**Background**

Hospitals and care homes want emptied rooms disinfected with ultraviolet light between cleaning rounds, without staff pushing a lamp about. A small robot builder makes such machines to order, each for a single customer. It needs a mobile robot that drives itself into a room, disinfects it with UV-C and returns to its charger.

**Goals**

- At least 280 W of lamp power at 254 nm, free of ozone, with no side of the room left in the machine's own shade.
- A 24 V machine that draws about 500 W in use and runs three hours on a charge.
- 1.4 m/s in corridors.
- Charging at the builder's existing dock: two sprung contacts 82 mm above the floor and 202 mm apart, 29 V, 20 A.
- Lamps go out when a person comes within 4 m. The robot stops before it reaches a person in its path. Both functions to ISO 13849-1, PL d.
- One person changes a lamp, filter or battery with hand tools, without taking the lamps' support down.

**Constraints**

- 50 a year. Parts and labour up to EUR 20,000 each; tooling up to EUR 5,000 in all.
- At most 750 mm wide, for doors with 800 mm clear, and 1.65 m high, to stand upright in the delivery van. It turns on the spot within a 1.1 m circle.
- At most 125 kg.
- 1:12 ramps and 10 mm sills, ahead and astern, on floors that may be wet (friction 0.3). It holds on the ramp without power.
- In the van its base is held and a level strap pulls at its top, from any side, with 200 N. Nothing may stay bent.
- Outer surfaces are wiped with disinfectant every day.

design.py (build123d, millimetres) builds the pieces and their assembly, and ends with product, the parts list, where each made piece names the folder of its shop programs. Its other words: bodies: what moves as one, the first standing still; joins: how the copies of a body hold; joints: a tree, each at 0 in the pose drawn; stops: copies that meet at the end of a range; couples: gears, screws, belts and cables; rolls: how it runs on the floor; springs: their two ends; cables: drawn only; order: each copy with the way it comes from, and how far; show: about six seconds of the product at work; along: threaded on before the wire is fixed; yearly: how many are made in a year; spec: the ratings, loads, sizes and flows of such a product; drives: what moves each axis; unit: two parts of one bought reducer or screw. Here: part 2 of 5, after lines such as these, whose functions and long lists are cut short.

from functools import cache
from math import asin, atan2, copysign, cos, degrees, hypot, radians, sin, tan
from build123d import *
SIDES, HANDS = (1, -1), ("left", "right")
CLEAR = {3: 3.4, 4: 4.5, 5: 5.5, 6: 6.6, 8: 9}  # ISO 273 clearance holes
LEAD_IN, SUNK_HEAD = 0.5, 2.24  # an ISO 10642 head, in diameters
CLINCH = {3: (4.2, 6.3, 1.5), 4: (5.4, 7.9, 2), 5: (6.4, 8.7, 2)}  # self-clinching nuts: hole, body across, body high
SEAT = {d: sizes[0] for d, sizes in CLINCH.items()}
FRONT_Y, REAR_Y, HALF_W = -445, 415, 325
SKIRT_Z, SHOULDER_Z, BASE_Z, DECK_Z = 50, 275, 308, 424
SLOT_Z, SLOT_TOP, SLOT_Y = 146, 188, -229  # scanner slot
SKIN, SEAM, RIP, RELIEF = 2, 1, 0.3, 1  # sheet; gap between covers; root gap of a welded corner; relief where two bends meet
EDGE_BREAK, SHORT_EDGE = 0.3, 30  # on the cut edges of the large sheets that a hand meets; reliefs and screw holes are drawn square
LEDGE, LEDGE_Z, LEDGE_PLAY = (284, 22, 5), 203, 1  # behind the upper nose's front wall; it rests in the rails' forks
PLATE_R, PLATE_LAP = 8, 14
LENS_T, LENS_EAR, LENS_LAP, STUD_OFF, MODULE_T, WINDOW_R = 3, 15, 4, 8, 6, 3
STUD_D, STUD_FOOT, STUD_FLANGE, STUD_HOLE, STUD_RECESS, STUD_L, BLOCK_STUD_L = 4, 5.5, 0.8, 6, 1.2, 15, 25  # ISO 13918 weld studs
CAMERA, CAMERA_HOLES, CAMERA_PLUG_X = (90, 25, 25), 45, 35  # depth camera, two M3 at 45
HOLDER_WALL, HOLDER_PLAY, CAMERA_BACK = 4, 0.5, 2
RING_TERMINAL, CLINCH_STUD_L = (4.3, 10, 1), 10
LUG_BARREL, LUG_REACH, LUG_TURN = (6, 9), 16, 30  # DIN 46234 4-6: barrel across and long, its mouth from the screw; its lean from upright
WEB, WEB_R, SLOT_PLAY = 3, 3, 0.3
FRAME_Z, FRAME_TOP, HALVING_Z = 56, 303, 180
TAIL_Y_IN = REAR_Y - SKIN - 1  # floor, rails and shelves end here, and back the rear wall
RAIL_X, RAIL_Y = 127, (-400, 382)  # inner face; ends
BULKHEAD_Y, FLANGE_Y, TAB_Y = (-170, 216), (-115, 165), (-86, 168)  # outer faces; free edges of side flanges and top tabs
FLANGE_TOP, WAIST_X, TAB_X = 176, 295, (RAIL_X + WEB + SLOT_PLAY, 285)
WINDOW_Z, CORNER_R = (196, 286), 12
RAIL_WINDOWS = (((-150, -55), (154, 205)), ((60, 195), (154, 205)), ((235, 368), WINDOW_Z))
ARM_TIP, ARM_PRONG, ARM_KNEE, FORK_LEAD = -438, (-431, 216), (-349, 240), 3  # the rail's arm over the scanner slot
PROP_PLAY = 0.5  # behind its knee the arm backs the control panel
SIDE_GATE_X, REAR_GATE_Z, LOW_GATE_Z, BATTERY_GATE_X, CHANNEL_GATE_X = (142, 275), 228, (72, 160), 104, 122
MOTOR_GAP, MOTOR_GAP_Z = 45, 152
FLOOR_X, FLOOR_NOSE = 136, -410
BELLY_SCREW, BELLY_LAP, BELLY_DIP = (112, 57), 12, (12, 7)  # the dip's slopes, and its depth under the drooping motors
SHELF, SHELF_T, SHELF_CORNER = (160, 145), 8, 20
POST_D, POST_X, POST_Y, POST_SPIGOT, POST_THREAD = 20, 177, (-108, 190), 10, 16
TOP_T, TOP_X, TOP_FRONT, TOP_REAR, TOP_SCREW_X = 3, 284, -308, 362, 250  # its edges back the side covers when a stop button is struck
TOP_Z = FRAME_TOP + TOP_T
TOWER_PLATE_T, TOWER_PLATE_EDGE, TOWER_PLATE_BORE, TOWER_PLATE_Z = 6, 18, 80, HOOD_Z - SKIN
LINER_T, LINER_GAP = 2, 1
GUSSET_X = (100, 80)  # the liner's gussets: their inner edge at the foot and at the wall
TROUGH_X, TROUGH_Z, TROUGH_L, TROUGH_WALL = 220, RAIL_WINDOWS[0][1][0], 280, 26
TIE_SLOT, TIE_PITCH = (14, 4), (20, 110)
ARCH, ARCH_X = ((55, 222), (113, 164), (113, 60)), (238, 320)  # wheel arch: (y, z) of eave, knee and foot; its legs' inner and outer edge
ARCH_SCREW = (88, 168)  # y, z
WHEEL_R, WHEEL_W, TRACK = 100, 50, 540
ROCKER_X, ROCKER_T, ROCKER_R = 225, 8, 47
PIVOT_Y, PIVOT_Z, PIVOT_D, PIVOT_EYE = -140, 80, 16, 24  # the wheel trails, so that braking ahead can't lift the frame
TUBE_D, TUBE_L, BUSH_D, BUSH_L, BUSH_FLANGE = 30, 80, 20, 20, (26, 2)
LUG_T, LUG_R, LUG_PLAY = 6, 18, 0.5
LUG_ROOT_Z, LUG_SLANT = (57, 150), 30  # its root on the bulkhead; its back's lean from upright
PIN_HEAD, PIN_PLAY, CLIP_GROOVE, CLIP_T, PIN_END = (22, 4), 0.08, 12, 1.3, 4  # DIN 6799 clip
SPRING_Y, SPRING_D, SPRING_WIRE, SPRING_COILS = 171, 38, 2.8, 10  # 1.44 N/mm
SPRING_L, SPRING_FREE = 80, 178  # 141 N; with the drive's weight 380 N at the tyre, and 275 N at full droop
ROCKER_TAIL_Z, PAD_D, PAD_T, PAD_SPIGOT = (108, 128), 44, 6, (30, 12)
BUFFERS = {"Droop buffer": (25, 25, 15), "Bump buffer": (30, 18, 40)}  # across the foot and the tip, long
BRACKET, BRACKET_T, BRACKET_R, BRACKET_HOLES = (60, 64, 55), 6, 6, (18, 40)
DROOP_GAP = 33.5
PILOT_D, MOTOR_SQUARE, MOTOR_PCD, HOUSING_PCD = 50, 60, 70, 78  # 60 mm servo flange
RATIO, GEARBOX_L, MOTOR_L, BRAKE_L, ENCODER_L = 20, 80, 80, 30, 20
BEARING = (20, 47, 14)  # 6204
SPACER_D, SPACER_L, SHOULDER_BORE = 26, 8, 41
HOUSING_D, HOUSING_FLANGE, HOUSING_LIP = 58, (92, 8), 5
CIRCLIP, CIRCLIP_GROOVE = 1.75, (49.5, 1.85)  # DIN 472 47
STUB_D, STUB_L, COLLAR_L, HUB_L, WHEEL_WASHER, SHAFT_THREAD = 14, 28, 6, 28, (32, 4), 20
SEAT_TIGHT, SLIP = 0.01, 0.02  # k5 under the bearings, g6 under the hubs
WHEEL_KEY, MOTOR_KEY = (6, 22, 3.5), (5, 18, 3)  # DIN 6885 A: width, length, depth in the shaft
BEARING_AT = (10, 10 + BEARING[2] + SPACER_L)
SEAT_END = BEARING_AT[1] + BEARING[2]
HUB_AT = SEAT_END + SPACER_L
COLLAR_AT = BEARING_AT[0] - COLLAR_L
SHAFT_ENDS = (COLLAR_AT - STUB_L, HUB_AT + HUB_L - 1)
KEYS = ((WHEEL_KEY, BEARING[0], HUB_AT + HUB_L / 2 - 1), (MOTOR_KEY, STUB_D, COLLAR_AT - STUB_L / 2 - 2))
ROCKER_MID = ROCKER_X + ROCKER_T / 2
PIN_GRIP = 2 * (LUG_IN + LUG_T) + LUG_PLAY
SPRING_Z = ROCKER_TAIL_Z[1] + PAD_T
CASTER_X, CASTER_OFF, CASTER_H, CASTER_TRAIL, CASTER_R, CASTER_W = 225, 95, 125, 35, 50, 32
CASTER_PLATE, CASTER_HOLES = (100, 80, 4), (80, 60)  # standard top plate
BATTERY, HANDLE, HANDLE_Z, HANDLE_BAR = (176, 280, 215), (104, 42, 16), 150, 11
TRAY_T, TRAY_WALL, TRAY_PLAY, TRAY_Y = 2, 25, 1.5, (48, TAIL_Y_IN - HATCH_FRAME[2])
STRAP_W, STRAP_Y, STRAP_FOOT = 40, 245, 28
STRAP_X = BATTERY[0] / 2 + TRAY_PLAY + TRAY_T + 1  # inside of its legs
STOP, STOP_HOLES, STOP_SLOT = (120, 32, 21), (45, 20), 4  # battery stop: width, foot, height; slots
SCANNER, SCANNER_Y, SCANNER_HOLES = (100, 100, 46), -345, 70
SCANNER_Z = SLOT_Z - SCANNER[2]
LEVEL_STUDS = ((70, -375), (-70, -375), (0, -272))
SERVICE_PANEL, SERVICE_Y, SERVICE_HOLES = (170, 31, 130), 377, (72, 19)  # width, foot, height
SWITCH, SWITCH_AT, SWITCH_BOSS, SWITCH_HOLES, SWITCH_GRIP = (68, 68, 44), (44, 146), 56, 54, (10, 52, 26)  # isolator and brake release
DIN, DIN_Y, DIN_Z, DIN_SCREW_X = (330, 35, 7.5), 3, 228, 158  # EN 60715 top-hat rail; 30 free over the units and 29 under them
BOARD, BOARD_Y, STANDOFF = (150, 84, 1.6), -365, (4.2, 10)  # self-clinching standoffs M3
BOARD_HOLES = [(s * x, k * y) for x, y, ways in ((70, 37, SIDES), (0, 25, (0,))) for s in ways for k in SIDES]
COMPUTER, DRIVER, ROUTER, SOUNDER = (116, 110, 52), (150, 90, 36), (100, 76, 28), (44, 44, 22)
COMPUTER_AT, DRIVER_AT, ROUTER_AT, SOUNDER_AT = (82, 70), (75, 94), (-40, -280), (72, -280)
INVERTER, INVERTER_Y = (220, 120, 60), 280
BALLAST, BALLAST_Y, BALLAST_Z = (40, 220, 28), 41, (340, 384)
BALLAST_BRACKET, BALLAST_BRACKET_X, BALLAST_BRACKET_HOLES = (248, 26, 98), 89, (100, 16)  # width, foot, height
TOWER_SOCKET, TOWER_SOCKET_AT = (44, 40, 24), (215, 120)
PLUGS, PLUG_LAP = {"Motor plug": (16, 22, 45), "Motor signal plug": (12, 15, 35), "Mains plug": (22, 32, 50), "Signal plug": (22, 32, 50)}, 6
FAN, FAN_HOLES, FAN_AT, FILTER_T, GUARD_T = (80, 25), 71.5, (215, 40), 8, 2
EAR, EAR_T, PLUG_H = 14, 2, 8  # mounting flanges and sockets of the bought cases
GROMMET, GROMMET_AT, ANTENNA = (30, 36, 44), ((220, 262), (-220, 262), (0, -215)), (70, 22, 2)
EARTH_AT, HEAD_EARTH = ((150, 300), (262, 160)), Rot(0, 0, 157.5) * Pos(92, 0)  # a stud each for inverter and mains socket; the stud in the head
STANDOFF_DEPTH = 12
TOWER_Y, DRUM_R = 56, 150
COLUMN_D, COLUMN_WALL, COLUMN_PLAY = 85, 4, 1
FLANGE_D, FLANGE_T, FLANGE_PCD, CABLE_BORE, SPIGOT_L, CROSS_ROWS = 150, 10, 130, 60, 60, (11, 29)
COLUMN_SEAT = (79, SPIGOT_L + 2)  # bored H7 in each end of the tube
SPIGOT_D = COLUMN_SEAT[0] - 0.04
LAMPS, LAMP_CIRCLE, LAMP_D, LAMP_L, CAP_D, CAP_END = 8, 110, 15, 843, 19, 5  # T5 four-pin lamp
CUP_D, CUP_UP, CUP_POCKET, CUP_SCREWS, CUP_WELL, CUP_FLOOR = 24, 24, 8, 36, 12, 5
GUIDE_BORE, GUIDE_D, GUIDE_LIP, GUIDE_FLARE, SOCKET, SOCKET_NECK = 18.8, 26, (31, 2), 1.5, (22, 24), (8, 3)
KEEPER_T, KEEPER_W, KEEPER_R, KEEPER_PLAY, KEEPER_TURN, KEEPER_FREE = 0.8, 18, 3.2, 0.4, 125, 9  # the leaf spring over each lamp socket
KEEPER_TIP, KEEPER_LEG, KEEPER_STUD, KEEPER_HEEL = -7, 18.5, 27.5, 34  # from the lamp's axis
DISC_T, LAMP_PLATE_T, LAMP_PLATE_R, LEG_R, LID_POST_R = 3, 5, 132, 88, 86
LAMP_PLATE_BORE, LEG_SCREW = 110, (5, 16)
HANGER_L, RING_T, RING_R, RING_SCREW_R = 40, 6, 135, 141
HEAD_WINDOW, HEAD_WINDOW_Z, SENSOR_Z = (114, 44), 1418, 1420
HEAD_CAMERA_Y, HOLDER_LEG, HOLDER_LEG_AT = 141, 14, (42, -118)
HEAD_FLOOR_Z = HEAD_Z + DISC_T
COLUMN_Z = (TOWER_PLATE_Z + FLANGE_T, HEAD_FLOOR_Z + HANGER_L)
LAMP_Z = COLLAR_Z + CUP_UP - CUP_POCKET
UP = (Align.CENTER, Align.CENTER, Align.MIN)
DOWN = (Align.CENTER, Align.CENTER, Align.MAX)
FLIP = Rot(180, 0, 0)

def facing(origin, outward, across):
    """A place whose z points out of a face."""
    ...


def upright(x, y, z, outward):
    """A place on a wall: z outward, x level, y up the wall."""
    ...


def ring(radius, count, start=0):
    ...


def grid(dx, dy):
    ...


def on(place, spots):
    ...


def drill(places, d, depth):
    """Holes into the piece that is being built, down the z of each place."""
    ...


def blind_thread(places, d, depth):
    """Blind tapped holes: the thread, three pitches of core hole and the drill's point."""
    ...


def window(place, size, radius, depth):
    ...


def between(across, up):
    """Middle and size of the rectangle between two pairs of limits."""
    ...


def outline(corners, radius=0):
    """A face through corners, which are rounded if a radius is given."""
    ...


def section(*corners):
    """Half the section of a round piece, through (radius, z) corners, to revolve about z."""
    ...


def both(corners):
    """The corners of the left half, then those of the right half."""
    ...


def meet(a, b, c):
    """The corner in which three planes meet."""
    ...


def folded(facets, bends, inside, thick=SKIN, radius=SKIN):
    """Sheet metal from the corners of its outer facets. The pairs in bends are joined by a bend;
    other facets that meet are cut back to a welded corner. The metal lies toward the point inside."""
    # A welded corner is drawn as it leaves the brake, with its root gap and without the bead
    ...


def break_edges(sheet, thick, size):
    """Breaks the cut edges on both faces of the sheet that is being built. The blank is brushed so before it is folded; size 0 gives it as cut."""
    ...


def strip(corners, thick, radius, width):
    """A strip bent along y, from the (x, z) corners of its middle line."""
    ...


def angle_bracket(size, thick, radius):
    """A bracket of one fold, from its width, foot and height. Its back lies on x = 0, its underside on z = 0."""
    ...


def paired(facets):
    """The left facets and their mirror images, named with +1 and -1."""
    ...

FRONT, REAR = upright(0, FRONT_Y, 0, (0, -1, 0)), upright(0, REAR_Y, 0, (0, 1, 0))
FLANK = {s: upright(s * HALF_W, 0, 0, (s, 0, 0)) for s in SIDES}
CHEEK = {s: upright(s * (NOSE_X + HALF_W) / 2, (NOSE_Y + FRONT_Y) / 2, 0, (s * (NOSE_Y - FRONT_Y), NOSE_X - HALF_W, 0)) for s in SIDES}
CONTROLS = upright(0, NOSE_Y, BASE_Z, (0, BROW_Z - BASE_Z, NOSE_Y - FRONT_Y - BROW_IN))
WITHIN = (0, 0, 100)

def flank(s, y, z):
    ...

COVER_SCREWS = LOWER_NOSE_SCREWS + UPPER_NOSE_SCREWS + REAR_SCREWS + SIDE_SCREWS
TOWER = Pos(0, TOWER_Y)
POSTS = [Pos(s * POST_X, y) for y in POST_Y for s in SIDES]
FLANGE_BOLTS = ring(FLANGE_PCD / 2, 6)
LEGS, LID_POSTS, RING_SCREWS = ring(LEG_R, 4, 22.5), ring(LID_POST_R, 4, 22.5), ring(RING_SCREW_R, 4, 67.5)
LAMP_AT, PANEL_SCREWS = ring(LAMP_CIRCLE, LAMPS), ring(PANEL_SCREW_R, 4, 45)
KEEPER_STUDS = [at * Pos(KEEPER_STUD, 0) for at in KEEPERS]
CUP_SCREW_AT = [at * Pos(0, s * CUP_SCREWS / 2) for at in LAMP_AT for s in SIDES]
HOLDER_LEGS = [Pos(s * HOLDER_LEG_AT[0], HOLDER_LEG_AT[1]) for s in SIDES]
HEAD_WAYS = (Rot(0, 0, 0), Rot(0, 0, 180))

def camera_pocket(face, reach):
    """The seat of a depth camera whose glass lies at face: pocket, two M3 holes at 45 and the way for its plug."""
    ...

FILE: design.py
@cache
def make_drum_ring():
    """Welded into the drum; rests on the head floor"""
    with BuildPart() as hoop:
        Cylinder(DRUM_R - SKIN - 0.1, RING_T, align=DOWN)
        drill([Pos()], 2 * RING_R, RING_T)
        drill(RING_SCREWS, 4, RING_T)
    return hoop.part


@cache
def make_head_floor():
    with BuildPart() as floor:
        Cylinder(DRUM_R - SKIN - 0.6, DISC_T, align=DOWN)
        drill([Pos()], COLUMN_D + COLUMN_PLAY, DISC_T)
        drill(LAMP_AT, GUIDE_D, DISC_T)
        drill([HEAD_EARTH, *KEEPER_STUDS], STUD_D, DISC_T)
        drill(FLANGE_BOLTS, CLEAR[6], DISC_T)
        drill([*LID_POSTS, *RING_SCREWS, *(way * leg for way in HEAD_WAYS for leg in HOLDER_LEGS)], CLEAR[4], DISC_T)
    return floor.part


HEAD_CAMERA = upright(0, -HEAD_CAMERA_Y, HEAD_WINDOW_Z - HEAD_FLOOR_Z, (0, -1, 0))


@cache
def make_head_camera_holder():
    """About the tower's axis, standing on the head floor; its face is flush with the drum."""
    level = HEAD_WINDOW_Z - HEAD_FLOOR_Z
    with BuildPart() as holder:
        with BuildSketch(Plane(HEAD_CAMERA).offset(-CAMERA[2] - HOLDER_WALL)):
            Rectangle(HEAD_WINDOW[0] - 4 * HOLDER_PLAY, HEAD_WINDOW[1] - 2 * HOLDER_PLAY)
        extrude(amount=2 * CAMERA[2])
        Cylinder(DRUM_R, 2 * level, align=UP, mode=Mode.INTERSECT)
        with BuildSketch():
            with Locations(*HOLDER_LEGS):
                RectangleRounded(HOLDER_LEG, HOLDER_LEG, WINDOW_R)
        extrude(amount=level - CAMERA[1] / 2 - HOLDER_WALL)
        camera_pocket(HEAD_CAMERA, DRUM_R - HEAD_CAMERA_Y)
        drill([leg * FLIP for leg in HOLDER_LEGS], 5, 10)  # heat-set inserts M4
    return holder.part


def cross_screws(end, way=1, radius=COLUMN_D / 2):
    """Two rows of four, from an end of the column inward."""
    return [at * upright(0, 0, end + way * z, (1, 0, 0)) for z in CROSS_ROWS for at in ring(radius, 4, 45)]


@cache
def make_column():
    """Each end is faced and bored; it stands on its flange's shoulder."""
    length, outside, bore, seat = COLUMN_Z[1] - COLUMN_Z[0], COLUMN_D / 2, COLUMN_D / 2 - COLUMN_WALL, COLUMN_SEAT[0] / 2
    foot = [(outside, 0), (seat + LEAD_IN, 0), (seat, LEAD_IN), (seat, COLUMN_SEAT[1]), (bore, COLUMN_SEAT[1] + seat - bore)]
    with BuildPart() as column:
        revolve(section(*foot, *((r, length - z) for r, z in foot[::-1])), Axis.Z)
        drill(cross_screws(0) + cross_screws(length, -1), CLEAR[6], 2 * COLUMN_WALL)
    return column.part


@cache
def make_column_flange():
    """The same at both ends of the column"""
    top, bore, spigot = FLANGE_T + SPIGOT_L, CABLE_BORE / 2, SPIGOT_D / 2
    with BuildPart() as flange:
        revolve(section((bore + 1, 0), (FLANGE_D / 2, 0), (FLANGE_D / 2, FLANGE_T), (spigot, FLANGE_T), (spigot, top - 1), (spigot - 1, top),
                        (bore + 1, top), (bore, top - 1), (bore, 1)), Axis.Z)
        drill(on(Pos(0, 0, FLANGE_T), FLANGE_BOLTS), CLEAR[6], FLANGE_T)
        drill(cross_screws(FLANGE_T, 1, spigot), 6, spigot - bore + 1)
    return flange.part


@cache
def make_lamp_plate():
    """Carries the lamp holders and the collar"""
    with BuildPart() as plate:
        Cylinder(LAMP_PLATE_R, LAMP_PLATE_T, align=DOWN)
        drill([Pos()], LAMP_PLATE_BORE, LAMP_PLATE_T)
        with Locations(*LEGS):
            CounterSinkHole(CLEAR[LEG_SCREW[0]] / 2, SUNK_HEAD * LEG_SCREW[0] / 2, LAMP_PLATE_T, 90)
        drill(LAMP_AT, 4, LAMP_PLATE_T)
        drill(CUP_SCREW_AT, 3, LAMP_PLATE_T)
    return plate.part


@cache
def make_lamp_holder():
    """A cup for the lamp's blind cap, with 0.4 of play. It drops through the collar, and one screw holds it to the lamp plate.
    With its keeper off, a lamp is unplugged, lifted 9 mm, swung out of its cup and drawn down through its guide; the head cameras stay."""
    cup, bore, well, screw, top = CUP_D / 2, CAP_D / 2 + 0.2, CUP_WELL / 2, CLEAR[4] / 2, SKIN + CUP_UP
    with BuildPart() as holder:
        revolve(section((screw, 0), (cup - LEAD_IN, 0), (cup, LEAD_IN), (cup, top - LEAD_IN), (cup - LEAD_IN, top), (bore + LEAD_IN, top), (bore, top - LEAD_IN),
                        (bore, top - CUP_POCKET), (well, top - CUP_POCKET), (well, CUP_FLOOR), (screw, CUP_FLOOR)), Axis.Z)
    return holder.part


@cache
def make_lamp_keeper():
    """A leaf spring on the head floor, forked round a socket's neck. Bent 3 mm further than it sits, it presses the lamp into its cup with 20 N,
    and a lift of 8 mm takes 70 N; z = 0 lies on the head floor"""
    foot, arm = KEEPER_T / 2, LAMP_Z + LAMP_L + SOCKET[1] - HEAD_FLOOR_Z + KEEPER_T / 2
    with BuildPart() as keeper:
        strip([(KEEPER_HEEL, foot), (KEEPER_LEG, foot), (KEEPER_LEG, arm), (KEEPER_TIP, arm)], KEEPER_T, KEEPER_R, KEEPER_W)
        with BuildSketch(Plane.XY.offset(arm)):
            SlotCenterPoint((KEEPER_TIP, 0), (0, 0), SOCKET_NECK[0] + KEEPER_PLAY)
        extrude(amount=KEEPER_T, both=True, mode=Mode.SUBTRACT)
        drill([Pos(KEEPER_STUD, 0, KEEPER_T)], CLEAR[STUD_D], KEEPER_T)
    return keeper.part


# ================================================================ Frame: laser-cut steel, slotted together and welded
@cache
def make_rail(edge_break=EDGE_BREAK):
    """Drawn as (y, z). Its nose is forked round the scanner's slot, and the upper arm's tip round the nose ledge; its tail passes under the tail light."""
    (nose, tail), jaw, ceiling, sill = RAIL_Y, SLOT_Y + SEAM + LINER_T, SLOT_TOP + LINER_T, SLOT_Z - SKIN
    panel = Plane(CONTROLS).offset(-SKIN - PROP_PLAY)
    prop = [meet(panel, edge, Plane.YZ)[1:] for edge in (Plane.XY.offset(FRAME_TOP), Plane.XZ.offset(-ARM_KNEE[0]))]
    (prong, crown), root, top = ARM_PRONG, FRONT_Y + SKIN + LEDGE[1] + FORK_LEAD, LEDGE_Z + LEDGE[2] + LEDGE_PLAY
    fork = [(prong, crown), (prong, top + FORK_LEAD), (prong + FORK_LEAD, top), (root, top), (root, LEDGE_Z), (ARM_TIP + FORK_LEAD, LEDGE_Z),
            (ARM_TIP, LEDGE_Z - FORK_LEAD), (ARM_TIP, ceiling)]
    with BuildPart() as rail:
        with BuildSketch():
            add(outline([(nose, FRAME_Z), (TAIL_Y_IN, FRAME_Z), (TAIL_Y_IN, WINDOW_Z[0]), (tail, WINDOW_Z[0]), (tail, FRAME_TOP), *prop, ARM_KNEE,
                         (nose, crown), *fork, (jaw, ceiling), (jaw, sill), (nose, sill)]))
            for place, size in (*(between(*spans) for spans in RAIL_WINDOWS), between((-MOTOR_GAP, MOTOR_GAP), (0, MOTOR_GAP_Z))):
                with Locations(place):
                    RectangleRounded(*size, CORNER_R, mode=Mode.SUBTRACT)
            with Locations(*[(face + way * WEB / 2, HALVING_Z) for face, way in zip(BULKHEAD_Y, SIDES)]):
                Rectangle(WEB + SLOT_PLAY, FRAME_TOP, align=(Align.CENTER, Align.MIN), mode=Mode.SUBTRACT)
        extrude(amount=WEB)
        drill([Pos(DIN_Y + s * DIN_SCREW_X, DIN_Z, WEB) for s in SIDES], SEAT[4], WEB)
        break_edges(rail, WEB, edge_break)
    return rail.part


def bulkhead(k, openings):
    """Bulkhead k, in place: a web with a flange for the covers and a tab for the top plate on each side. Each tab is welded along its rail."""
    y, wall = BULKHEAD_Y[k], HALF_W - SKIN
    half = [(wall, FRAME_Z), (wall, FLANGE_TOP), (WAIST_X, FLANGE_TOP), (WAIST_X, SHOULDER_Z), (TAB_X[1], SHOULDER_Z + 10), (TAB_X[1], FRAME_TOP),
            (TAB_X[0], FRAME_TOP), (TAB_X[0], FRAME_TOP - 10), (TAB_X[0] - 2 * WEB, FRAME_TOP - 10), (TAB_X[0] - 2 * WEB, FRAME_TOP)]
    facets = {"web": both([(x, y, z) for x, z in half]), **paired({
        "flange": [(wall, y, FRAME_Z), (wall, FLANGE_Y[k], FRAME_Z), (wall, FLANGE_Y[k], FLANGE_TOP), (wall, y, FLANGE_TOP)],
        "tab": [(TAB_X[0], y, FRAME_TOP), (TAB_X[1], y, FRAME_TOP), (TAB_X[1], TAB_Y[k], FRAME_TOP), (TAB_X[0], TAB_Y[k], FRAME_TOP)]})}
    add(folded(facets, [("web", name) for name in facets], WITHIN, WEB, WEB_R))
    face = upright(0, y, 0, (0, -SIDES[k], 0))
    for across, up in openings:
        place, size = between(across, up)
        window(face * place, size, CORNER_R, WEB)
    with BuildSketch(Plane(face)) as halvings:
        with Locations(*[(s * (RAIL_X + WEB / 2), HALVING_Z) for s in SIDES]):
            Rectangle(WEB + SLOT_PLAY, HALVING_Z, align=(Align.CENTER, Align.MAX))
    extrude(halvings.sketch, -WEB, mode=Mode.SUBTRACT)
    drill([at for at in COVER_SCREWS if at.position.Y * y > 0], SEAT[5], SKIN + WEB)
    drill(TOP_SCREWS[2 * k:2 * k + 2], SEAT[5], TOP_T + WEB)
    drill(on(Pos(0, 0, FRAME_TOP), POSTS[2 * k:2 * k + 2]), POST_SPIGOT + SLOT_PLAY, WEB)


def side_gates(sill):
    return [((s * SIDE_GATE_X[0], s * SIDE_GATE_X[1]), (sill, WINDOW_Z[1])) for s in SIDES]


TOP_SCREWS = [Pos(s * TOP_SCREW_X, y, TOP_Z) for y in POST_Y for s in SIDES]
BRACKET_Z = (ROCKER_TAIL_Z[0] - DROOP_GAP - BUFFERS["Droop buffer"][2] - BRACKET_T, SPRING_Z + SPRING_L + BRACKET_T)
BRACKETS = [Pos(s * ROCKER_MID, BULKHEAD_Y[1] - WEB, z) * Rot(0, 0, -90) * way for z, way in zip(BRACKET_Z, (Pos(), FLIP)) for s in SIDES]
BRACKET_SCREW_AT = [facing((-WEB, s * BRACKET_HOLES[0], BRACKET_HOLES[1]), (-1, 0, 0), (0, 1, 0)) for s in SIDES]
BRACKET_SCREWS = [at * screw for at in BRACKETS for screw in BRACKET_SCREW_AT]
GATE = (-BATTERY_GATE_X, BATTERY_GATE_X)


@cache
def make_front_bulkhead(edge_break=EDGE_BREAK):
    with BuildPart() as web:
        bulkhead(0, [(GATE, WINDOW_Z), (GATE, LOW_GATE_Z), *side_gates(WINDOW_Z[0])])
        drill([flank(s, PIVOT_Y, PIVOT_Z) for s in SIDES], PIN_HEAD[0] + 1, SKIN + WEB)  # for reamer and pivot pin
        break_edges(web, WEB, edge_break)
    return web.part


@cache
def make_rear_bulkhead(edge_break=EDGE_BREAK):
    """The battery slides out rearward through its middle, with a channel for leads on each side."""
    with BuildPart() as web:
        bulkhead(1, [(GATE, (0, WINDOW_Z[1])), ((-CHANNEL_GATE_X, CHANNEL_GATE_X), WINDOW_Z), *side_gates(REAR_GATE_Z)])
        drill(BRACKET_SCREWS, CLEAR[6], WEB)
        break_edges(web, WEB, edge_break)
    return web.part


FLOOR = Pos(0, 0, FRAME_Z)
BELLY_SCREWS = [Pos(s * BELLY_SCREW[0], k * BELLY_SCREW[1], FRAME_Z - WEB - LINER_T) * FLIP for k in (-1, 1) for s in SIDES]
STRAP_SCREWS = [Pos(s * (STRAP_X + STRAP_FOOT / 2 + 3), STRAP_Y, FRAME_Z + TRAY_T) for s in SIDES]
TRAY_FLOOR, BATTERY_Y = FLOOR * Pos(0, 0, TRAY_T), TRAY_Y[0] + TRAY_T
STOP_AT, SERVICE_AT = (TRAY_FLOOR * Pos(0, y) * Rot(0, 0, 90) for y in (BATTERY_Y + BATTERY[1], SERVICE_Y))
STOP_SCREW_AT = [Pos(STOP_HOLES[1], s * STOP_HOLES[0], WEB) for s in SIDES]
SERVICE_SCREW_AT = [Pos(SERVICE_HOLES[1], s * SERVICE_HOLES[0], WEB) for s in SIDES]
TRAY_SCREWS = on(STOP_AT, STOP_SCREW_AT) + on(SERVICE_AT, SERVICE_SCREW_AT)
SCANNER_AT = Pos(0, SCANNER_Y, SCANNER_Z)
SCANNER_SCREW_AT = grid(SCANNER_HOLES, SCANNER_HOLES)


def ears(size):
    """Screw places on the two flanges of a bought case, which stands on z = 0."""
    return on(Pos(0, 0, EAR_T), grid(size[0] + EAR, size[1] - EAR))


@cache
def make_front_floor(edge_break=EDGE_BREAK):
    place, size = between((-FLOOR_X, FLOOR_X), (FLOOR_NOSE, -MOTOR_GAP))
    with BuildPart() as floor:
        with BuildSketch(Plane(FLOOR * place)):
            RectangleRounded(*size, WEB)
        extrude(amount=-WEB)
        drill([FLOOR * Pos(p) for p in LEVEL_STUDS], CLEAR[6], WEB)
        drill(BELLY_SCREWS[:2], SEAT[5], LINER_T + WEB)
        drill(on(FLOOR * Pos(0, SCANNER_Y), SCANNER_SCREW_AT), 16, WEB)  # for the driver
        break_edges(floor, WEB, edge_break)
    return floor.part


@cache
def make_rear_floor(edge_break=EDGE_BREAK):
    place, size = between((-FLOOR_X, FLOOR_X), (MOTOR_GAP, TAIL_Y_IN))
    with BuildPart() as floor:
        with BuildSketch(Plane(FLOOR * place)):
            RectangleRounded(*size, WEB)
        extrude(amount=-WEB)
        drill(BELLY_SCREWS[2:], SEAT[5], LINER_T + WEB)
        drill(STRAP_SCREWS, SEAT[5], TRAY_T + WEB)
        drill(TRAY_SCREWS, SEAT[5], TRAY_T + 2 * WEB)
        break_edges(floor, WEB, edge_break)
    return floor.part


@cache
def make_belly_plate():
    """A shallow pan under the motors; its x lies along the robot, and z = 0 on the floors' underside."""
    middle, (slope, dip) = -LINER_T / 2, BELLY_DIP
    with BuildPart() as plate:
        strip(both([(BELLY_SCREW[1] + BELLY_LAP, middle), (MOTOR_GAP, middle), (MOTOR_GAP - slope, middle - dip)]), LINER_T, LINER_T, 2 * FLOOR_X)
        drill(grid(2 * BELLY_SCREW[1], 2 * BELLY_SCREW[0]), CLEAR[5], LINER_T)
    return plate.part


CASTER_ON_SHELF = Pos(CASTER_X - RAIL_X - WEB, CASTER_OFF)


def shelf(corners):
    """From the corner between rail and bulkhead; z = 0 is its middle plane, so that it serves on either side."""
    extrude(outline([(0, 0), (SHELF[0], 0), *corners]), SHELF_T / 2, both=True)
    drill(on(Pos(0, 0, SHELF_T / 2) * CASTER_ON_SHELF, grid(*CASTER_HOLES)), 8, SHELF_T)


@cache
def make_front_shelf():
    with BuildPart() as plate:
        shelf([SHELF, (0, SHELF[1])])
    return plate.part


DRIVER_ON_SHELF = Pos(DRIVER_AT) * Rot(0, 0, 90)


@cache
def make_rear_shelf():
    """Drilled for the computer and the motor controller."""
    end = TAIL_Y_IN - BULKHEAD_Y[1]
    with BuildPart() as plate:
        shelf([(SHELF[0], end - SHELF_CORNER), (SHELF[0] - SHELF_CORNER, end), (0, end)])
        for at, size in ((Pos(COMPUTER_AT), COMPUTER), (DRIVER_ON_SHELF, DRIVER)):
            drill(on(Pos(0, 0, SHELF_T / 2) * at, ears(size)), 4, EAR_T + SHELF_T)
    return plate.part


@cache
def make_pivot_lug():
    """Its root runs up past the caster shelf, which backs the bulkhead there. Reamed in line with its mate after welding."""
    root, (foot, top) = BULKHEAD_Y[0] + WEB - PIVOT_Y, (z - PIVOT_Z for z in LUG_ROOT_Z)
    shoulder = Vector(LUG_R, 0).rotate(Axis.Z, LUG_SLANT)
    toe = shoulder.X - (top - shoulder.Y) * tan(radians(LUG_SLANT))
    with BuildPart() as lug:
        with BuildSketch():
            Polygon((shoulder.X, shoulder.Y), (toe, top), (root, top), (root, foot), (0, -LUG_R), align=None)
            Circle(LUG_R)
        extrude(amount=-LUG_T)
        drill([Pos()], PIVOT_D, LUG_T)
    return lug.part


POST_L = TOWER_PLATE_Z - TOWER_PLATE_T - FRAME_TOP


@cache
def make_deck_post():
    post, spigot, foot = POST_D / 2, POST_SPIGOT / 2, LEAD_IN - WEB
    with BuildPart() as pillar:
        revolve(section((0, foot), (spigot - LEAD_IN, foot), (spigot, foot + LEAD_IN), (spigot, 0), (post, 0), (post, POST_L - LEAD_IN),
                        (post - LEAD_IN, POST_L), (0, POST_L)), Axis.Z)
        blind_thread([Pos(0, 0, POST_L)], 8, POST_THREAD)
    return pillar.part


LINER_TOP = Pos(0, 0, SLOT_TOP + LINER_T)
ROUTER_PLACE, SOUNDER_PLACE = LINER_TOP * Pos(ROUTER_AT), LINER_TOP * Pos(SOUNDER_AT)
LINER_EARS = on(ROUTER_PLACE, ears(ROUTER)) + on(SOUNDER_PLACE, ears(SOUNDER))
BOARD_POSTS = [LINER_TOP * Pos(x, BOARD_Y + y) for x, y in BOARD_HOLES]


@cache
def make_slot_liner(edge_break=EDGE_BREAK):
    """Ceiling and back wall of the scanner's slot; the interface board, router and sounder stand on it.
    Two gussets of the wall reach down between the rails and are welded to them, opposite the front caster shelves.
    Its studs and standoffs are pressed in first; then it slides into the rails from ahead, and they pass between these."""
    inset, sill, rail = SKIN + LINER_GAP, SLOT_Z - SKIN + SLOT_PLAY, RAIL_X - SLOT_PLAY
    level, back = Plane(LINER_TOP), SLOT_Y + SEAM + LINER_T
    plan = [meet(level, Plane(CHEEK[1]).offset(-inset), Plane(wall).offset(-inset)) for wall in (FRONT, FLANK[1])]
    knee = (HALF_W - inset, back, SLOT_TOP + LINER_T)
    lower = [(knee[0], sill), (rail, sill), (rail, CASTER_H), (GUSSET_X[0], CASTER_H), (GUSSET_X[1], sill)]
    facets = {"ceiling": both([*plan, knee]), "wall": both([knee, *((x, back, z) for x, z in lower)])}
    with BuildPart() as liner:
        add(folded(facets, [("ceiling", "wall")], (0, SCANNER_Y, SLOT_Z), LINER_T))
        drill(LINER_EARS, STUD_D, EAR_T + LINER_T)
        drill(BOARD_POSTS, STANDOFF[0], LINER_T)
        break_edges(liner, LINER_T, edge_break)
    return liner.part


ARCH_SCREW_AT = [upright(TROUGH_X + SKIN, s * ARCH_SCREW[0], ARCH_SCREW[1], (1, 0, 0)) for s in SIDES]


@cache
def make_cable_trough():
    """The floor of a switchgear bay, level with the sills of the rail's windows; its wall carries the wheel arch."""
    inner, floor = RAIL_X + WEB, TROUGH_Z - LINER_T / 2
    with BuildPart() as trough:
        strip([(inner, floor), (TROUGH_X - LINER_T / 2, floor), (TROUGH_X - LINER_T / 2, TROUGH_Z + TROUGH_WALL)], LINER_T, LINER_T, TROUGH_L)
        with BuildSketch(Plane.XY.offset(TROUGH_Z)):  # for cable ties
            with Locations(((inner + TROUGH_X) / 2, 0)), GridLocations(*TIE_PITCH, 3, 3):
                SlotOverall(*TIE_SLOT, rotation=90)
        extrude(amount=-LINER_T, mode=Mode.SUBTRACT)
        drill(ARCH_SCREW_AT, SEAT[4], SKIN + LINER_T)
    return trough.part

@cache
def make_wheel_arch(edge_break=EDGE_BREAK):
    """Shuts the tyre off from switchgear, fans and the stop button's lead, with 8 mm of room at full bump. The rocker swings inside its legs.
    Its two screws are reached past the tyre; it is then lifted over this, which opens the way to the lower terminals."""
    (eave, knee, foot), (leg, edge), sill = ARCH, ARCH_X, TROUGH_Z - LINER_T
    facets = {"cheek": [(TROUGH_X, y, z) for y, z in both([eave, knee, (knee[0] - 2 * SKIN, sill)])],
              "roof": [(x, s * eave[0], eave[1]) for x, s in ((TROUGH_X, 1), (edge, 1), (edge, -1), (TROUGH_X, -1))]}
    for s in SIDES:
        for name, inner, upper, lower in (("slope", TROUGH_X, eave, knee), ("leg", leg, knee, foot)):
            facets[name, s] = [(x, s * y, z) for x, (y, z) in ((inner, upper), (edge, upper), (edge, lower), (inner, lower))]
    bends = [("cheek", "roof"), *(pair for s in SIDES for pair in (("cheek", ("slope", s)), (("slope", s), ("leg", s))))]
    with BuildPart() as arch:
        add(folded(facets, bends, (TRACK / 2, 0, WHEEL_R)))
        drill(ARCH_SCREW_AT, CLEAR[4], SKIN)
        break_edges(arch, SKIN, edge_break)
    return arch.part


@cache
def make_battery_tray():
    """A channel with a stop at its front, plug-welded to the floor. It runs on to the rear wall, and bears the battery until this has left its strap."""
    x, front, rear = BATTERY[0] / 2 + TRAY_PLAY + TRAY_T, TRAY_Y[0] - TRAY_T, TRAY_Y[1]
    low, high = FRAME_Z, FRAME_Z + TRAY_WALL
    facets = {"floor": both([(x, front, low), (x, rear, low)]), "stop": both([(x - 8, front, low), (x - 8, front, high)]),
              **paired({"wall": [(x, front + 8, low), (x, rear, low), (x, rear, high), (x, front + 8, high)]})}
    with BuildPart() as tray:
        add(folded(facets, [("floor", name) for name in facets], (0, (front + rear) / 2, high), TRAY_T))
        drill(on(Pos(0, (front + rear) / 2, low + TRAY_T), grid(x, 2 * x)), 12, TRAY_T)
        drill(TRAY_SCREWS, CLEAR[5], WEB + TRAY_T)
    return tray.part


STRAP_Z = FRAME_Z + TRAY_T + BATTERY[2] + TRAY_PLAY


@cache
def make_battery_strap():
    """A fixed hoop that the battery slides through."""
    leg, foot, top = STRAP_X + TRAY_T / 2, TRAY_T / 2, STRAP_Z - FRAME_Z + TRAY_T / 2
    with BuildPart() as strap:
        strip(both([(leg + STRAP_FOOT, foot), (leg, foot), (leg, top)]), TRAY_T, TRAY_T, STRAP_W)
        drill(on(Pos(0, -STRAP_Y, -FRAME_Z), STRAP_SCREWS), CLEAR[5], TRAY_T)
    return strap.part


@cache
def make_battery_stop():
    """Is pushed up to the battery in its slots, and clamped there."""
    with BuildPart() as stop:
        angle_bracket(STOP, WEB, WEB_R)
        with BuildSketch(*STOP_SCREW_AT):
            SlotCenterToCenter(STOP_SLOT, CLEAR[5])
        extrude(amount=-WEB, mode=Mode.SUBTRACT)
    return stop.part


@cache
def make_scanner_plate():
    studs = [Pos(x, y - SCANNER_Y) for x, y in LEVEL_STUDS]
    place, size = between((-LEVEL_STUDS[0][0] - 12, LEVEL_STUDS[0][0] + 12), (-SCANNER[1] / 2, LEVEL_STUDS[2][1] - SCANNER_Y + 12))
    with BuildPart() as plate:
        with BuildSketch(Plane(place)):
            RectangleRounded(*size, PLATE_R)
        extrude(amount=-WEB)
        drill(studs, CLEAR[6], WEB)
        drill(SCANNER_SCREW_AT, CLEAR[5], WEB)
    return plate.part


SWITCH_ON_PANEL = [upright(WEB, -s * SWITCH_AT[0], SWITCH_AT[1] - FRAME_Z - TRAY_T, (1, 0, 0)) for s in SIDES]
SWITCH_SCREW_AT = grid(SWITCH_HOLES, SWITCH_HOLES)


@cache
def make_service_panel():
    """Carries isolator and brake release just behind the hatch. It is laid aside on its leads to take the battery out."""
    with BuildPart() as panel:
        angle_bracket(SERVICE_PANEL, WEB, WEB_R)
        drill(SERVICE_SCREW_AT, CLEAR[5], WEB)
        drill(SWITCH_ON_PANEL, SWITCH_BOSS + 1, WEB)
        drill([at * screw for at in SWITCH_ON_PANEL for screw in SWITCH_SCREW_AT], CLEAR[4], WEB)
    return panel.part


TOP = Pos(0, 0, TOP_Z)
INVERTER_AT, TOWER_SOCKETS = TOP * Pos(0, INVERTER_Y), [TOP * Pos(s * TOWER_SOCKET_AT[0], TOWER_SOCKET_AT[1]) for s in SIDES]
BALLAST_BRACKETS = [facing((s * BALLAST_BRACKET_X, BALLAST_Y, TOWER_PLATE_Z - TOWER_PLATE_T), (0, 0, -1), (s, 0, 0)) for s in SIDES]
HANG_SCREW_AT = [Pos(BALLAST_BRACKET_HOLES[1], s * BALLAST_BRACKET_HOLES[0], WEB) for s in SIDES]
HANG_SCREWS = [at * screw for at in BALLAST_BRACKETS for screw in HANG_SCREW_AT]
BALLASTS = [facing((s * (BALLAST_BRACKET_X + WEB), BALLAST_Y, z), (s, 0, 0), (0, 0, -s)) for s in SIDES for z in BALLAST_Z]
BALLAST_SCREW_AT = [Pos(0, s * (BALLAST[1] + EAR) / 2, EAR_T) for s in SIDES]
BALLAST_SCREWS = [at * screw for at in BALLASTS for screw in BALLAST_SCREW_AT]
FANS = [TOP * Pos(s * FAN_AT[0], FAN_AT[1]) * way for s, way in zip(SIDES, HEAD_WAYS)]
FAN_SEATS = [at * screw for at in FANS for screw in grid(FAN_HOLES, FAN_HOLES)]
TOP_EARS = on(INVERTER_AT, ears(INVERTER)) + [ear for at in TOWER_SOCKETS for ear in on(at, ears(TOWER_SOCKET))]
TOP_EARTHS = [TOP * Pos(at) for at in EARTH_AT]
GROMMETS = [TOP * Pos(at) for at in GROMMET_AT]


@cache
def make_top_plate():
    place, size = between((-TOP_X, TOP_X), (TOP_FRONT, TOP_REAR))
    with BuildPart() as plate:
        with BuildSketch(Plane(TOP * place)):
            RectangleRounded(*size, CORNER_R)
        extrude(amount=-TOP_T)
        drill(on(TOP, POSTS), POST_D + 14, TOP_T)
        drill(GROMMETS, GROMMET[1], TOP_T)
        drill(FANS, FAN[0] - 4, TOP_T)
        drill(TOP_SCREWS, CLEAR[5], TOP_T)
        drill(FAN_SEATS + TOP_EARS, SEAT[4], EAR_T + TOP_T)
        drill(TOP_EARTHS, STUD_D, TOP_T)
    return plate.part


@cache
def make_tower_plate():
    """Carries tower, ballasts and hood as one module. Tower foot: six M6 on 130."""
    top, edge = Pos(0, 0, TOWER_PLATE_Z), TOWER_PLATE_EDGE
    place, size = between((-POST_X - edge, POST_X + edge), (POST_Y[0] - edge, POST_Y[1] + edge))
    with BuildPart() as plate:
        with BuildSketch(Plane(top * place)):
            RectangleRounded(*size, edge)
        extrude(amount=-TOWER_PLATE_T)
        drill([top * TOWER], TOWER_PLATE_BORE, TOWER_PLATE_T)
        drill(on(top * TOWER, FLANGE_BOLTS), 6, TOWER_PLATE_T)
        drill(on(top * TOWER, LEGS + PANEL_SCREWS), 5, TOWER_PLATE_T)
        drill(HANG_SCREWS, 5, WEB + TOWER_PLATE_T)
        drill(on(top, POSTS), CLEAR[8], TOWER_PLATE_T)
    return plate.part


@cache
def make_ballast_bracket():
    """Hangs under the tower plate, with two ballasts that face the side cover."""
    with BuildPart() as bracket:
        angle_bracket(BALLAST_BRACKET, WEB, WEB_R)
        drill(HANG_SCREW_AT, CLEAR[5], WEB)
        drill(on(BALLAST_BRACKETS[0].inverse(), BALLAST_SCREWS[:4]), SEAT[4], EAR_T + WEB)
    return bracket.part


# ================================================================ Drive module
HOUSING_SCREW_AT, GEARBOX_SCREW_AT = ring(HOUSING_PCD / 2, 4), ring(MOTOR_PCD / 2, 4, 45)


@cache
def make_rocker_plate(edge_break=EDGE_BREAK):
    """About the axle: x astern, y up. The housing and the gearbox share its pilot bore."""
    eye, low, high = (z - WHEEL_R for z in (PIVOT_Z, *ROCKER_TAIL_Z))
    tip, neck = SPRING_Y + PAD_D / 2, SPRING_Y - PAD_D / 2 - 5
    flare = ROCKER_R * cos(radians(45))
    with BuildPart() as plate:
        with BuildSketch():
            Polygon((0, -ROCKER_R), (flare, -flare), (neck, low), (tip, low), (tip, high), (neck, high), (0, ROCKER_R), (PIVOT_Y, eye + PIVOT_EYE),
                    (PIVOT_Y, eye - PIVOT_EYE), align=None)
            Circle(ROCKER_R)
            with Locations((PIVOT_Y, eye)):
                Circle(PIVOT_EYE)
        extrude(amount=-ROCKER_T)
        drill([Pos()], PILOT_D, ROCKER_T)
        drill([Pos(PIVOT_Y, eye)], TUBE_D + SLOT_PLAY, ROCKER_T)
        drill(HOUSING_SCREW_AT, 6, ROCKER_T)
        drill(GEARBOX_SCREW_AT, CLEAR[6], ROCKER_T)
        break_edges(plate, ROCKER_T, edge_break)
    return plate.part


def sleeve(bore, outside, length, edge=LEAD_IN):
    """Half the section of a ring that stands on z = 0, with all four edges broken."""
    a, b = bore / 2, outside / 2
    return section((a + edge, 0), (b - edge, 0), (b, edge), (b, length - edge), (b - edge, length), (a + edge, length), (a, length - edge), (a, edge))


@cache
def make_pivot_tube():
    with BuildPart() as tube:
        revolve(sleeve(BUSH_D, TUBE_D, TUBE_L), Axis.Z)
    return tube.part


@cache
def make_spring_pad():
    """Its spigot centres the spring and meets the bump buffer."""
    spigot, top = PAD_SPIGOT[0] / 2, PAD_T + PAD_SPIGOT[1]
    with BuildPart() as pad:
        revolve(section((0, 0), (PAD_D / 2, 0), (PAD_D / 2, PAD_T), (spigot, PAD_T), (spigot, top - 1), (spigot - 1, top), (0, top)), Axis.Z)
    return pad.part


@cache
def make_pivot_pin():
    """z = 0 is under its head."""
    head, pin, groove, end = PIN_HEAD[0] / 2, (PIVOT_D - PIN_PLAY) / 2, PIN_GRIP + CLIP_T + 0.05, PIN_GRIP + CLIP_T + PIN_END
    with BuildPart() as pivot:
        revolve(section((0, -PIN_HEAD[1]), (head, -PIN_HEAD[1]), (head, 0), (pin, 0), (pin, PIN_GRIP), (CLIP_GROOVE / 2, PIN_GRIP), (CLIP_GROOVE / 2, groove),
                        (pin, groove), (pin, end - 1), (pin - 1, end), (0, end)), Axis.Z)
    return pivot.part


@cache
def make_rocker_spring():
    with BuildPart() as spring:
        Cylinder(SPRING_D / 2, SPRING_L, align=UP)
        Cylinder(SPRING_D / 2 - SPRING_WIRE, SPRING_L, align=UP, mode=Mode.SUBTRACT)
    return spring.part


BUFFER_ON_BRACKET = Pos(BULKHEAD_Y[1] - WEB - SPRING_Y, 0, BRACKET_T)


@cache
def make_buffer_bracket():
    """One under the rocker's tail, one upside down over its spring."""
    with BuildPart() as bracket:
        angle_bracket(BRACKET, BRACKET_T, BRACKET_R)
        drill([BUFFER_ON_BRACKET], 6, BRACKET_T)
        drill(BRACKET_SCREW_AT, 6, WEB + BRACKET_T)
    return bracket.part


HOUSING_FACE, HOUSING_END = ROCKER_T + HOUSING_FLANGE[1], SEAT_END + HOUSING_LIP


@cache
def make_bearing_housing():
    """One bore for both bearings, from a shoulder to a circlip. z as along the axle."""
    seat, groove, pilot, barrel, flange = BEARING[1] / 2, CIRCLIP_GROOVE[0] / 2, (PILOT_D - 0.04) / 2, HOUSING_D / 2, HOUSING_FLANGE[0] / 2
    with BuildPart() as housing:
        revolve(section((SHOULDER_BORE / 2, COLLAR_AT), (pilot - LEAD_IN, COLLAR_AT), (pilot, COLLAR_AT + LEAD_IN), (pilot, ROCKER_T), (flange, ROCKER_T),
                        (flange, HOUSING_FACE), (barrel, HOUSING_FACE), (barrel, HOUSING_END - LEAD_IN), (barrel - LEAD_IN, HOUSING_END),
                        (seat + LEAD_IN, HOUSING_END), (seat, HOUSING_END - LEAD_IN), (seat, SEAT_END + CIRCLIP_GROOVE[1]), (groove, SEAT_END + CIRCLIP_GROOVE[1]),
                        (groove, SEAT_END), (seat, SEAT_END), (seat, BEARING_AT[0]), (SHOULDER_BORE / 2, BEARING_AT[0])), Axis.Z)
        drill(on(Pos(0, 0, HOUSING_FACE), HOUSING_SCREW_AT + GEARBOX_SCREW_AT), CLEAR[6], HOUSING_FLANGE[1])
    return housing.part


def key_seat(key, d, z):
    """The place of a key's underside."""
    return facing((0, d / 2 - key[2], z), (0, 1, 0), (0, 0, 1))


@cache
def make_wheel_shaft():
    (start, end), stub, seat, hub = SHAFT_ENDS, (STUB_D - SLIP) / 2, (BEARING[0] + SEAT_TIGHT) / 2, (BEARING[0] - SLIP) / 2
    with BuildPart() as shaft:
        revolve(section((0, start), (stub - LEAD_IN, start), (stub, start + LEAD_IN), (stub, COLLAR_AT), (SPACER_D / 2, COLLAR_AT), (SPACER_D / 2, BEARING_AT[0]),
                        (seat, BEARING_AT[0]), (seat, SEAT_END), (hub, SEAT_END + 1), (hub, end - 1), (hub - 1, end), (0, end)), Axis.Z)
        blind_thread([Pos(0, 0, end)], 8, SHAFT_THREAD)
        for key, d, z in KEYS:
            with BuildSketch(key_seat(key, d, z)):
                SlotOverall(key[1], key[0])
            extrude(amount=key[0], mode=Mode.SUBTRACT)
    return shaft.part


@cache
def make_spacer():
    with BuildPart() as spacer:
        revolve(sleeve(BEARING[0] + 0.2, SPACER_D, SPACER_L, 0.3), Axis.Z)
    return spacer.part


@cache
def make_wheel_washer():
    with BuildPart() as washer:
        Cylinder(WHEEL_WASHER[0] / 2, WHEEL_WASHER[1], align=DOWN)
        drill([Pos()], CLEAR[8], WHEEL_WASHER[1])
    return washer.part


@cache
def make_interface_board():
    """Switches lights, fans, sounder and the power relay; reads buttons and docking eyes; speaks CAN"""
    with BuildPart() as board:
        with BuildSketch():
            Rectangle(*BOARD[:2])
        extrude(amount=BOARD[2])
        drill([Pos(*at, BOARD[2]) for at in BOARD_HOLES], 3.2, BOARD[2])
    return board.part


# ================================================================ Bought parts, to their catalogue sizes
BUTTON_HEAD = {3: (5.7, 1.65, 2), 4: (7.6, 2.2, 2.5), 5: (9.5, 2.75, 3), 6: (10.5, 3.3, 4), 8: (14, 4.4, 5)}  # across, high, key
CAP_HEAD = {3: (5.5, 3, 2.5), 4: (7, 4, 3), 5: (8.5, 5, 4), 6: (10, 6, 5), 8: (13, 8, 6)}
HEXAGON = {3: (5.5, 2.4), 4: (7, 3.2), 5: (8, 4.7), 6: (10, 5.2)}  # across flats, height of the nut


def hexagon(flats, z, amount, mode=Mode.ADD):
    with BuildSketch(Plane.XY.offset(z)) as six:
        RegularPolygon(flats / 2, 6, major_radius=False)
    extrude(six.sketch, amount, mode=mode)


@cache
def make_screw(standard, d, length):
    """ISO7380 button head or ISO4762 cap head."""
    wide, high, key = (BUTTON_HEAD if standard == "ISO7380" else CAP_HEAD)[d]
    r = wide / 2
    head = [(r, 0.15 * high), (0.9 * r, 0.4 * high), (0.42 * r, high)] if standard == "ISO7380" else [(r, 0.9 * high), (0.9 * r, high)]
    with BuildPart() as screw:
        revolve(section((0, -length), (0.4 * d, -length), (d / 2, 0.1 * d - length), (d / 2, 0), (r, 0), *head, (0, high)), Axis.Z)
        hexagon(key, high, -0.55 * high, Mode.SUBTRACT)
    return screw.part


@cache
def make_sunk_screw(d, length):
    """ISO 10642; z = 0 is the top of its head."""
    r = SUNK_HEAD * d / 2
    with BuildPart() as screw:
        revolve(section((0, -length), (0.4 * d, -length), (d / 2, 0.1 * d - length), (d / 2, d / 2 - r), (r, 0), (0, 0)), Axis.Z)
        hexagon(BUTTON_HEAD[d][2], 0, (d / 2 - r) * 0.7, Mode.SUBTRACT)
    return screw.part


@cache
def make_nut(d):
    with BuildPart() as nut:
        hexagon(HEXAGON[d][0], 0, HEXAGON[d][1])
        Hole(d / 2)
    return nut.part


@cache
def make_ring(bore, outside, length):
    with BuildPart() as plain:
        Cylinder(outside / 2, length, align=UP)
        if bore:
            Hole(bore / 2)
    return plain.part


LUG_MOUTH = facing((LUG_REACH, 0, LUG_BARREL[0] / 2), (1, 0, 0), (0, 1, 0))


@cache
def make_cable_lug():
    """A ring terminal with its barrel along x."""
    (bore, outside, thick), (wide, length) = RING_TERMINAL, LUG_BARREL
    with BuildPart() as lug:
        with BuildSketch():
            Circle(outside / 2)
            Rectangle(LUG_REACH - length + 1, wide - 1, align=(Align.MIN, Align.CENTER))
            Circle(bore / 2, mode=Mode.SUBTRACT)
        extrude(amount=thick)
        with Locations(LUG_MOUTH * Pos(0, 0.1)):
            Cylinder(wide / 2, length, align=DOWN)
    return lug.part


@cache
def make_insert():
    with BuildPart() as insert:
        Cylinder(2.5, 6, align=DOWN)
        Hole(2)
    return insert.part


@cache
def make_clinch_nut(d):
    """z = 0 lies on the sheet."""
    shank, body, high = CLINCH[d]
    with BuildPart() as nut:
        Cylinder(body / 2, high, align=UP)
        Cylinder(shank / 2, 0.9, align=DOWN)
        Hole(d / 2)
    return nut.part


@cache
def make_weld_stud(length):
    with BuildPart() as stud:
        Cylinder(STUD_FOOT / 2, STUD_FLANGE, align=UP)
        Cylinder(STUD_D / 2, length, align=UP)
    return stud.part


@cache
def make_standoff(d, length, stud=0):
    """A hexagon pillar on z = 0, tapped at its top; its foot has a stud, or is tapped too."""
    depth = min(length - 2, STANDOFF_DEPTH)
    with BuildPart() as pillar:
        hexagon(HEXAGON[d][0], 0, length)
        drill([Pos(0, 0, length)], d, depth)
        if stud:
            Cylinder(d / 2, stud, align=DOWN)
        else:
            drill([FLIP], d, depth)
    return pillar.part


@cache
def make_key(key):
    with BuildPart() as feather:
        with BuildSketch():
            SlotOverall(key[1], key[0])
        extrude(amount=key[0])
    return feather.part


@cache
def make_e_clip():
    with BuildPart() as clip:
        with BuildSketch():
            Circle(11.5)
            Circle(CLIP_GROOVE / 2, mode=Mode.SUBTRACT)
            Rectangle(12, 10.2, align=(Align.MIN, Align.CENTER), mode=Mode.SUBTRACT)
        extrude(amount=CLIP_T)
    return clip.part


@cache
def make_circlip():
    with BuildPart() as clip:
        with BuildSketch():
            Circle(CIRCLIP_GROOVE[0] / 2)
            with Locations((1, 0)):
                Circle(21.3, mode=Mode.SUBTRACT)
            Rectangle(BEARING[1], 10, align=(Align.MIN, Align.CENTER), mode=Mode.SUBTRACT)
        extrude(amount=CIRCLIP)
    return clip.part


@cache
def make_pivot_bush():
    (wide, thick), bore, seat = BUSH_FLANGE, PIVOT_D / 2, BUSH_D / 2 + 0.02
    with BuildPart() as bush:
        revolve(section((bore, thick), (wide / 2, thick), (wide / 2, 0), (seat, 0), (seat, LEAD_IN - BUSH_L), (seat - LEAD_IN, -BUSH_L), (bore, -BUSH_L)), Axis.Z)
    return bush.part


@cache
def make_buffer(name):
    foot, tip, length = BUFFERS[name]
    with BuildPart() as buffer:
        revolve(section((0, 0), (foot / 2, 0), (tip / 2, length), (0, length)), Axis.Z)
        fillet(buffer.edges().sort_by(Axis.Z)[-1], 2)
        Cylinder(3, 6, align=DOWN)
    return buffer.part


def keyed_bore(key, d, z, depth):
    """A hub's bore with its DIN 6885 keyway, down from z."""
    with BuildSketch(Plane.XY.offset(z)) as bore:
        Circle(d / 2)
        Rectangle(key[0] + SLIP, d / 2 + key[0] - key[2] + 0.3, align=(Align.CENTER, Align.MIN))
    extrude(bore.sketch, -depth, mode=Mode.SUBTRACT)


TREAD = (TRACK / 2 - ROCKER_X - WHEEL_W / 2, TRACK / 2 - ROCKER_X + WHEEL_W / 2)
RIM_R, HUB_END = WHEEL_R - 15, HUB_AT + HUB_L


@cache
def make_wheel_core():
    """Dished, so that the tread lies over the bearings."""
    with BuildPart() as core:
        revolve(section((0, HUB_AT), (20, HUB_AT), (20, HUB_AT + 5), (RIM_R - 6, HUB_AT + 5), (RIM_R - 6, TREAD[0]), (RIM_R, TREAD[0]), (RIM_R, TREAD[1]),
                        (RIM_R - 6, TREAD[1]), (RIM_R - 10, HUB_AT + 12), (24, HUB_AT + 12), (20, HUB_END), (0, HUB_END)), Axis.Z)
        keyed_bore(WHEEL_KEY, BEARING[0], HUB_END, HUB_L)
    return core.part


@cache
def make_tyre():
    with BuildPart() as tyre:
        revolve(section((RIM_R, TREAD[0]), (WHEEL_R, TREAD[0]), (WHEEL_R, TREAD[1]), (RIM_R, TREAD[1])), Axis.Z)
        fillet(tyre.edges().filter_by(GeomType.CIRCLE).group_by(SortBy.RADIUS)[-1], 6)
    return tyre.part


MOTOR_END = -GEARBOX_L - MOTOR_L
BRAKE_END = MOTOR_END - BRAKE_L
ROTOR_D, MAGNET_D, CARRIER_D, CARRIER = 12, 30, 46, (-64, -30)
MOTOR_SOCKETS = {"power": MOTOR_END + 20, "brake": MOTOR_END - BRAKE_L / 2, "encoder": BRAKE_END - ENCODER_L / 2}
MOTOR_PORT = {name: facing((0, MOTOR_SQUARE / 2 + PLUG_H, z), (0, 1, 0), (0, 0, 1)) for name, z in MOTOR_SOCKETS.items()}
MOTOR_PORT["release"] = Pos(17, 0) * MOTOR_PORT["brake"]
MOTOR_PORT["encoder"], MOTOR_PORT["second encoder"] = (Pos(s * 9, 0) * MOTOR_PORT["encoder"] for s in SIDES)


def motor_socket(name, d):
    """A keyed socket on top, or the seat of a Bowden cable."""
    with Locations(MOTOR_PORT[name]):
        Cylinder(d / 2, 18, align=DOWN)


@cache
def make_gearbox_case():
    with BuildPart() as case:
        with BuildSketch():
            RectangleRounded(MOTOR_SQUARE, MOTOR_SQUARE, 3)
        extrude(amount=-GEARBOX_L)
        Cylinder((PILOT_D - 0.03) / 2, 3, align=UP)
        drill([Pos(0, 0, 3)], 25.1, 3 - CARRIER[1])
        drill([Pos(0, 0, CARRIER[1] + 0.2)], CARRIER_D + 1, CARRIER[1] - CARRIER[0] + 0.4)
        drill([Pos()], ROTOR_D + 0.1, GEARBOX_L)
        drill(GEARBOX_SCREW_AT, 6, 12)
    return case.part


@cache
def make_gearbox_output():
    """The planet carrier with its hollow shaft."""
    with BuildPart() as carrier:
        revolve(section((0, CARRIER[0]), (CARRIER_D / 2, CARRIER[0]), (CARRIER_D / 2, CARRIER[1]), (12.5, CARRIER[1]), (12.5, 3), (0, 3)), Axis.Z)
        keyed_bore(MOTOR_KEY, STUB_D, 3, STUB_L + 2)
        drill([Pos(0, 0, CARRIER[0]) * FLIP], ROTOR_D + 1, 20)
    return carrier.part


@cache
def make_motor_stator():
    with BuildPart() as stator:
        with BuildSketch(Plane.XY.offset(-GEARBOX_L)):
            Rectangle(MOTOR_SQUARE, MOTOR_SQUARE)
            chamfer(vertices(), 7)
        extrude(amount=-MOTOR_L)
        motor_socket("power", PLUGS["Motor plug"][0])
        drill([Pos(0, 0, -GEARBOX_L)], ROTOR_D + 0.1, MOTOR_L)
        drill([Pos(0, 0, -GEARBOX_L - 14.8)], MAGNET_D + 1, MOTOR_L - 29.6)
    return stator.part


@cache
def make_motor_rotor():
    """Its front end is the sun pinion."""
    shaft, front, rear, tail = ROTOR_D / 2, -GEARBOX_L - 15, MOTOR_END + 15, BRAKE_END - ENCODER_L / 2
    with BuildPart() as rotor:
        revolve(section((0, CARRIER[0] + 19), (shaft, CARRIER[0] + 19), (shaft, front), (MAGNET_D / 2, front), (MAGNET_D / 2, rear), (shaft, rear),
                        (shaft, tail), (0, tail)), Axis.Z)
    return rotor.part


@cache
def make_motor_brake():
    with BuildPart() as brake:
        with Locations((0, 0, MOTOR_END)):
            Cylinder(28, BRAKE_L, align=DOWN)
        motor_socket("brake", PLUGS["Motor signal plug"][0])
        motor_socket("release", 8)
        drill([Pos(0, 0, MOTOR_END)], ROTOR_D + 0.4, BRAKE_L)
    return brake.part


@cache
def make_motor_encoder():
    """One socket for the motor controller, and one for the safety controller."""
    with BuildPart() as encoder:
        with Locations((0, 0, BRAKE_END)):
            Cylinder(25, ENCODER_L, align=DOWN)
        for name in ("encoder", "second encoder"):
            motor_socket(name, PLUGS["Motor signal plug"][0])
        drill([Pos(0, 0, BRAKE_END)], ROTOR_D + 0.4, ENCODER_L / 2 + 1)
    return encoder.part


RACE_D, RACE_Z, KINGPIN_D, CROWN_T, AXLE_D = 64, CASTER_H - 13, 16, 7, 12


@cache
def make_caster_plate():
    """On the swivel axis, with z = 0 on the floor."""
    crown = RACE_Z - CROWN_T - 0.2
    with BuildPart() as plate:
        with BuildSketch(Plane.XY.offset(CASTER_H)):
            RectangleRounded(*CASTER_PLATE[:2], PLATE_R)
        extrude(amount=-CASTER_PLATE[2])
        revolve(section((0, crown - 3), (12, crown - 3), (12, crown), (KINGPIN_D / 2, crown), (KINGPIN_D / 2, RACE_Z), (RACE_D / 2, RACE_Z),
                        (RACE_D / 2, CASTER_H), (0, CASTER_H)), Axis.Z)
        drill(on(Pos(0, 0, CASTER_H), grid(*CASTER_HOLES)), CLEAR[8], CASTER_PLATE[2])
    return plate.part


CASTER_AXLE = facing((0, CASTER_TRAIL, CASTER_R), (1, 0, 0), (0, 1, 0))


@cache
def make_caster_fork():
    top, inner = RACE_Z - 0.1, CASTER_W / 2 + 2.2
    cheek = outline([(-22, top - CROWN_T), (CASTER_TRAIL - 10, CASTER_R - 10), (CASTER_TRAIL + 12, CASTER_R - 10), (CASTER_TRAIL + 12, CASTER_R + 10),
                     (22, top - CROWN_T), (22, top), (-22, top)])
    with BuildPart() as fork:
        with Locations((0, 0, top)):
            Cylinder(RACE_D / 2, CROWN_T, align=DOWN)
        for s in SIDES:
            extrude(Plane.YZ.offset(s * inner) * cheek, 3, dir=(s, 0, 0))
        with Locations(CASTER_AXLE):
            Cylinder(AXLE_D / 2, 2 * inner + 16)
        drill([Pos(0, 0, top)], KINGPIN_D + 0.1, CROWN_T)
    return fork.part


@cache
def make_caster_wheel():
    with BuildPart() as wheel:
        Cylinder(CASTER_R, CASTER_W)
        fillet(wheel.edges().filter_by(GeomType.CIRCLE), 6)
        drill([way * Pos(0, 0, CASTER_W / 2) for way in (Pos(), FLIP)], 2 * CASTER_R - 28, 5)
        Cylinder(12, CASTER_W + 4)
        Hole(AXLE_D / 2 + 0.05)
    return wheel.part


def sockets(places, d=12):
    """Keyed sockets, each with its mouth at a place."""
    with Locations(*places):
        Cylinder(d / 2, PLUG_H + 1, align=DOWN)
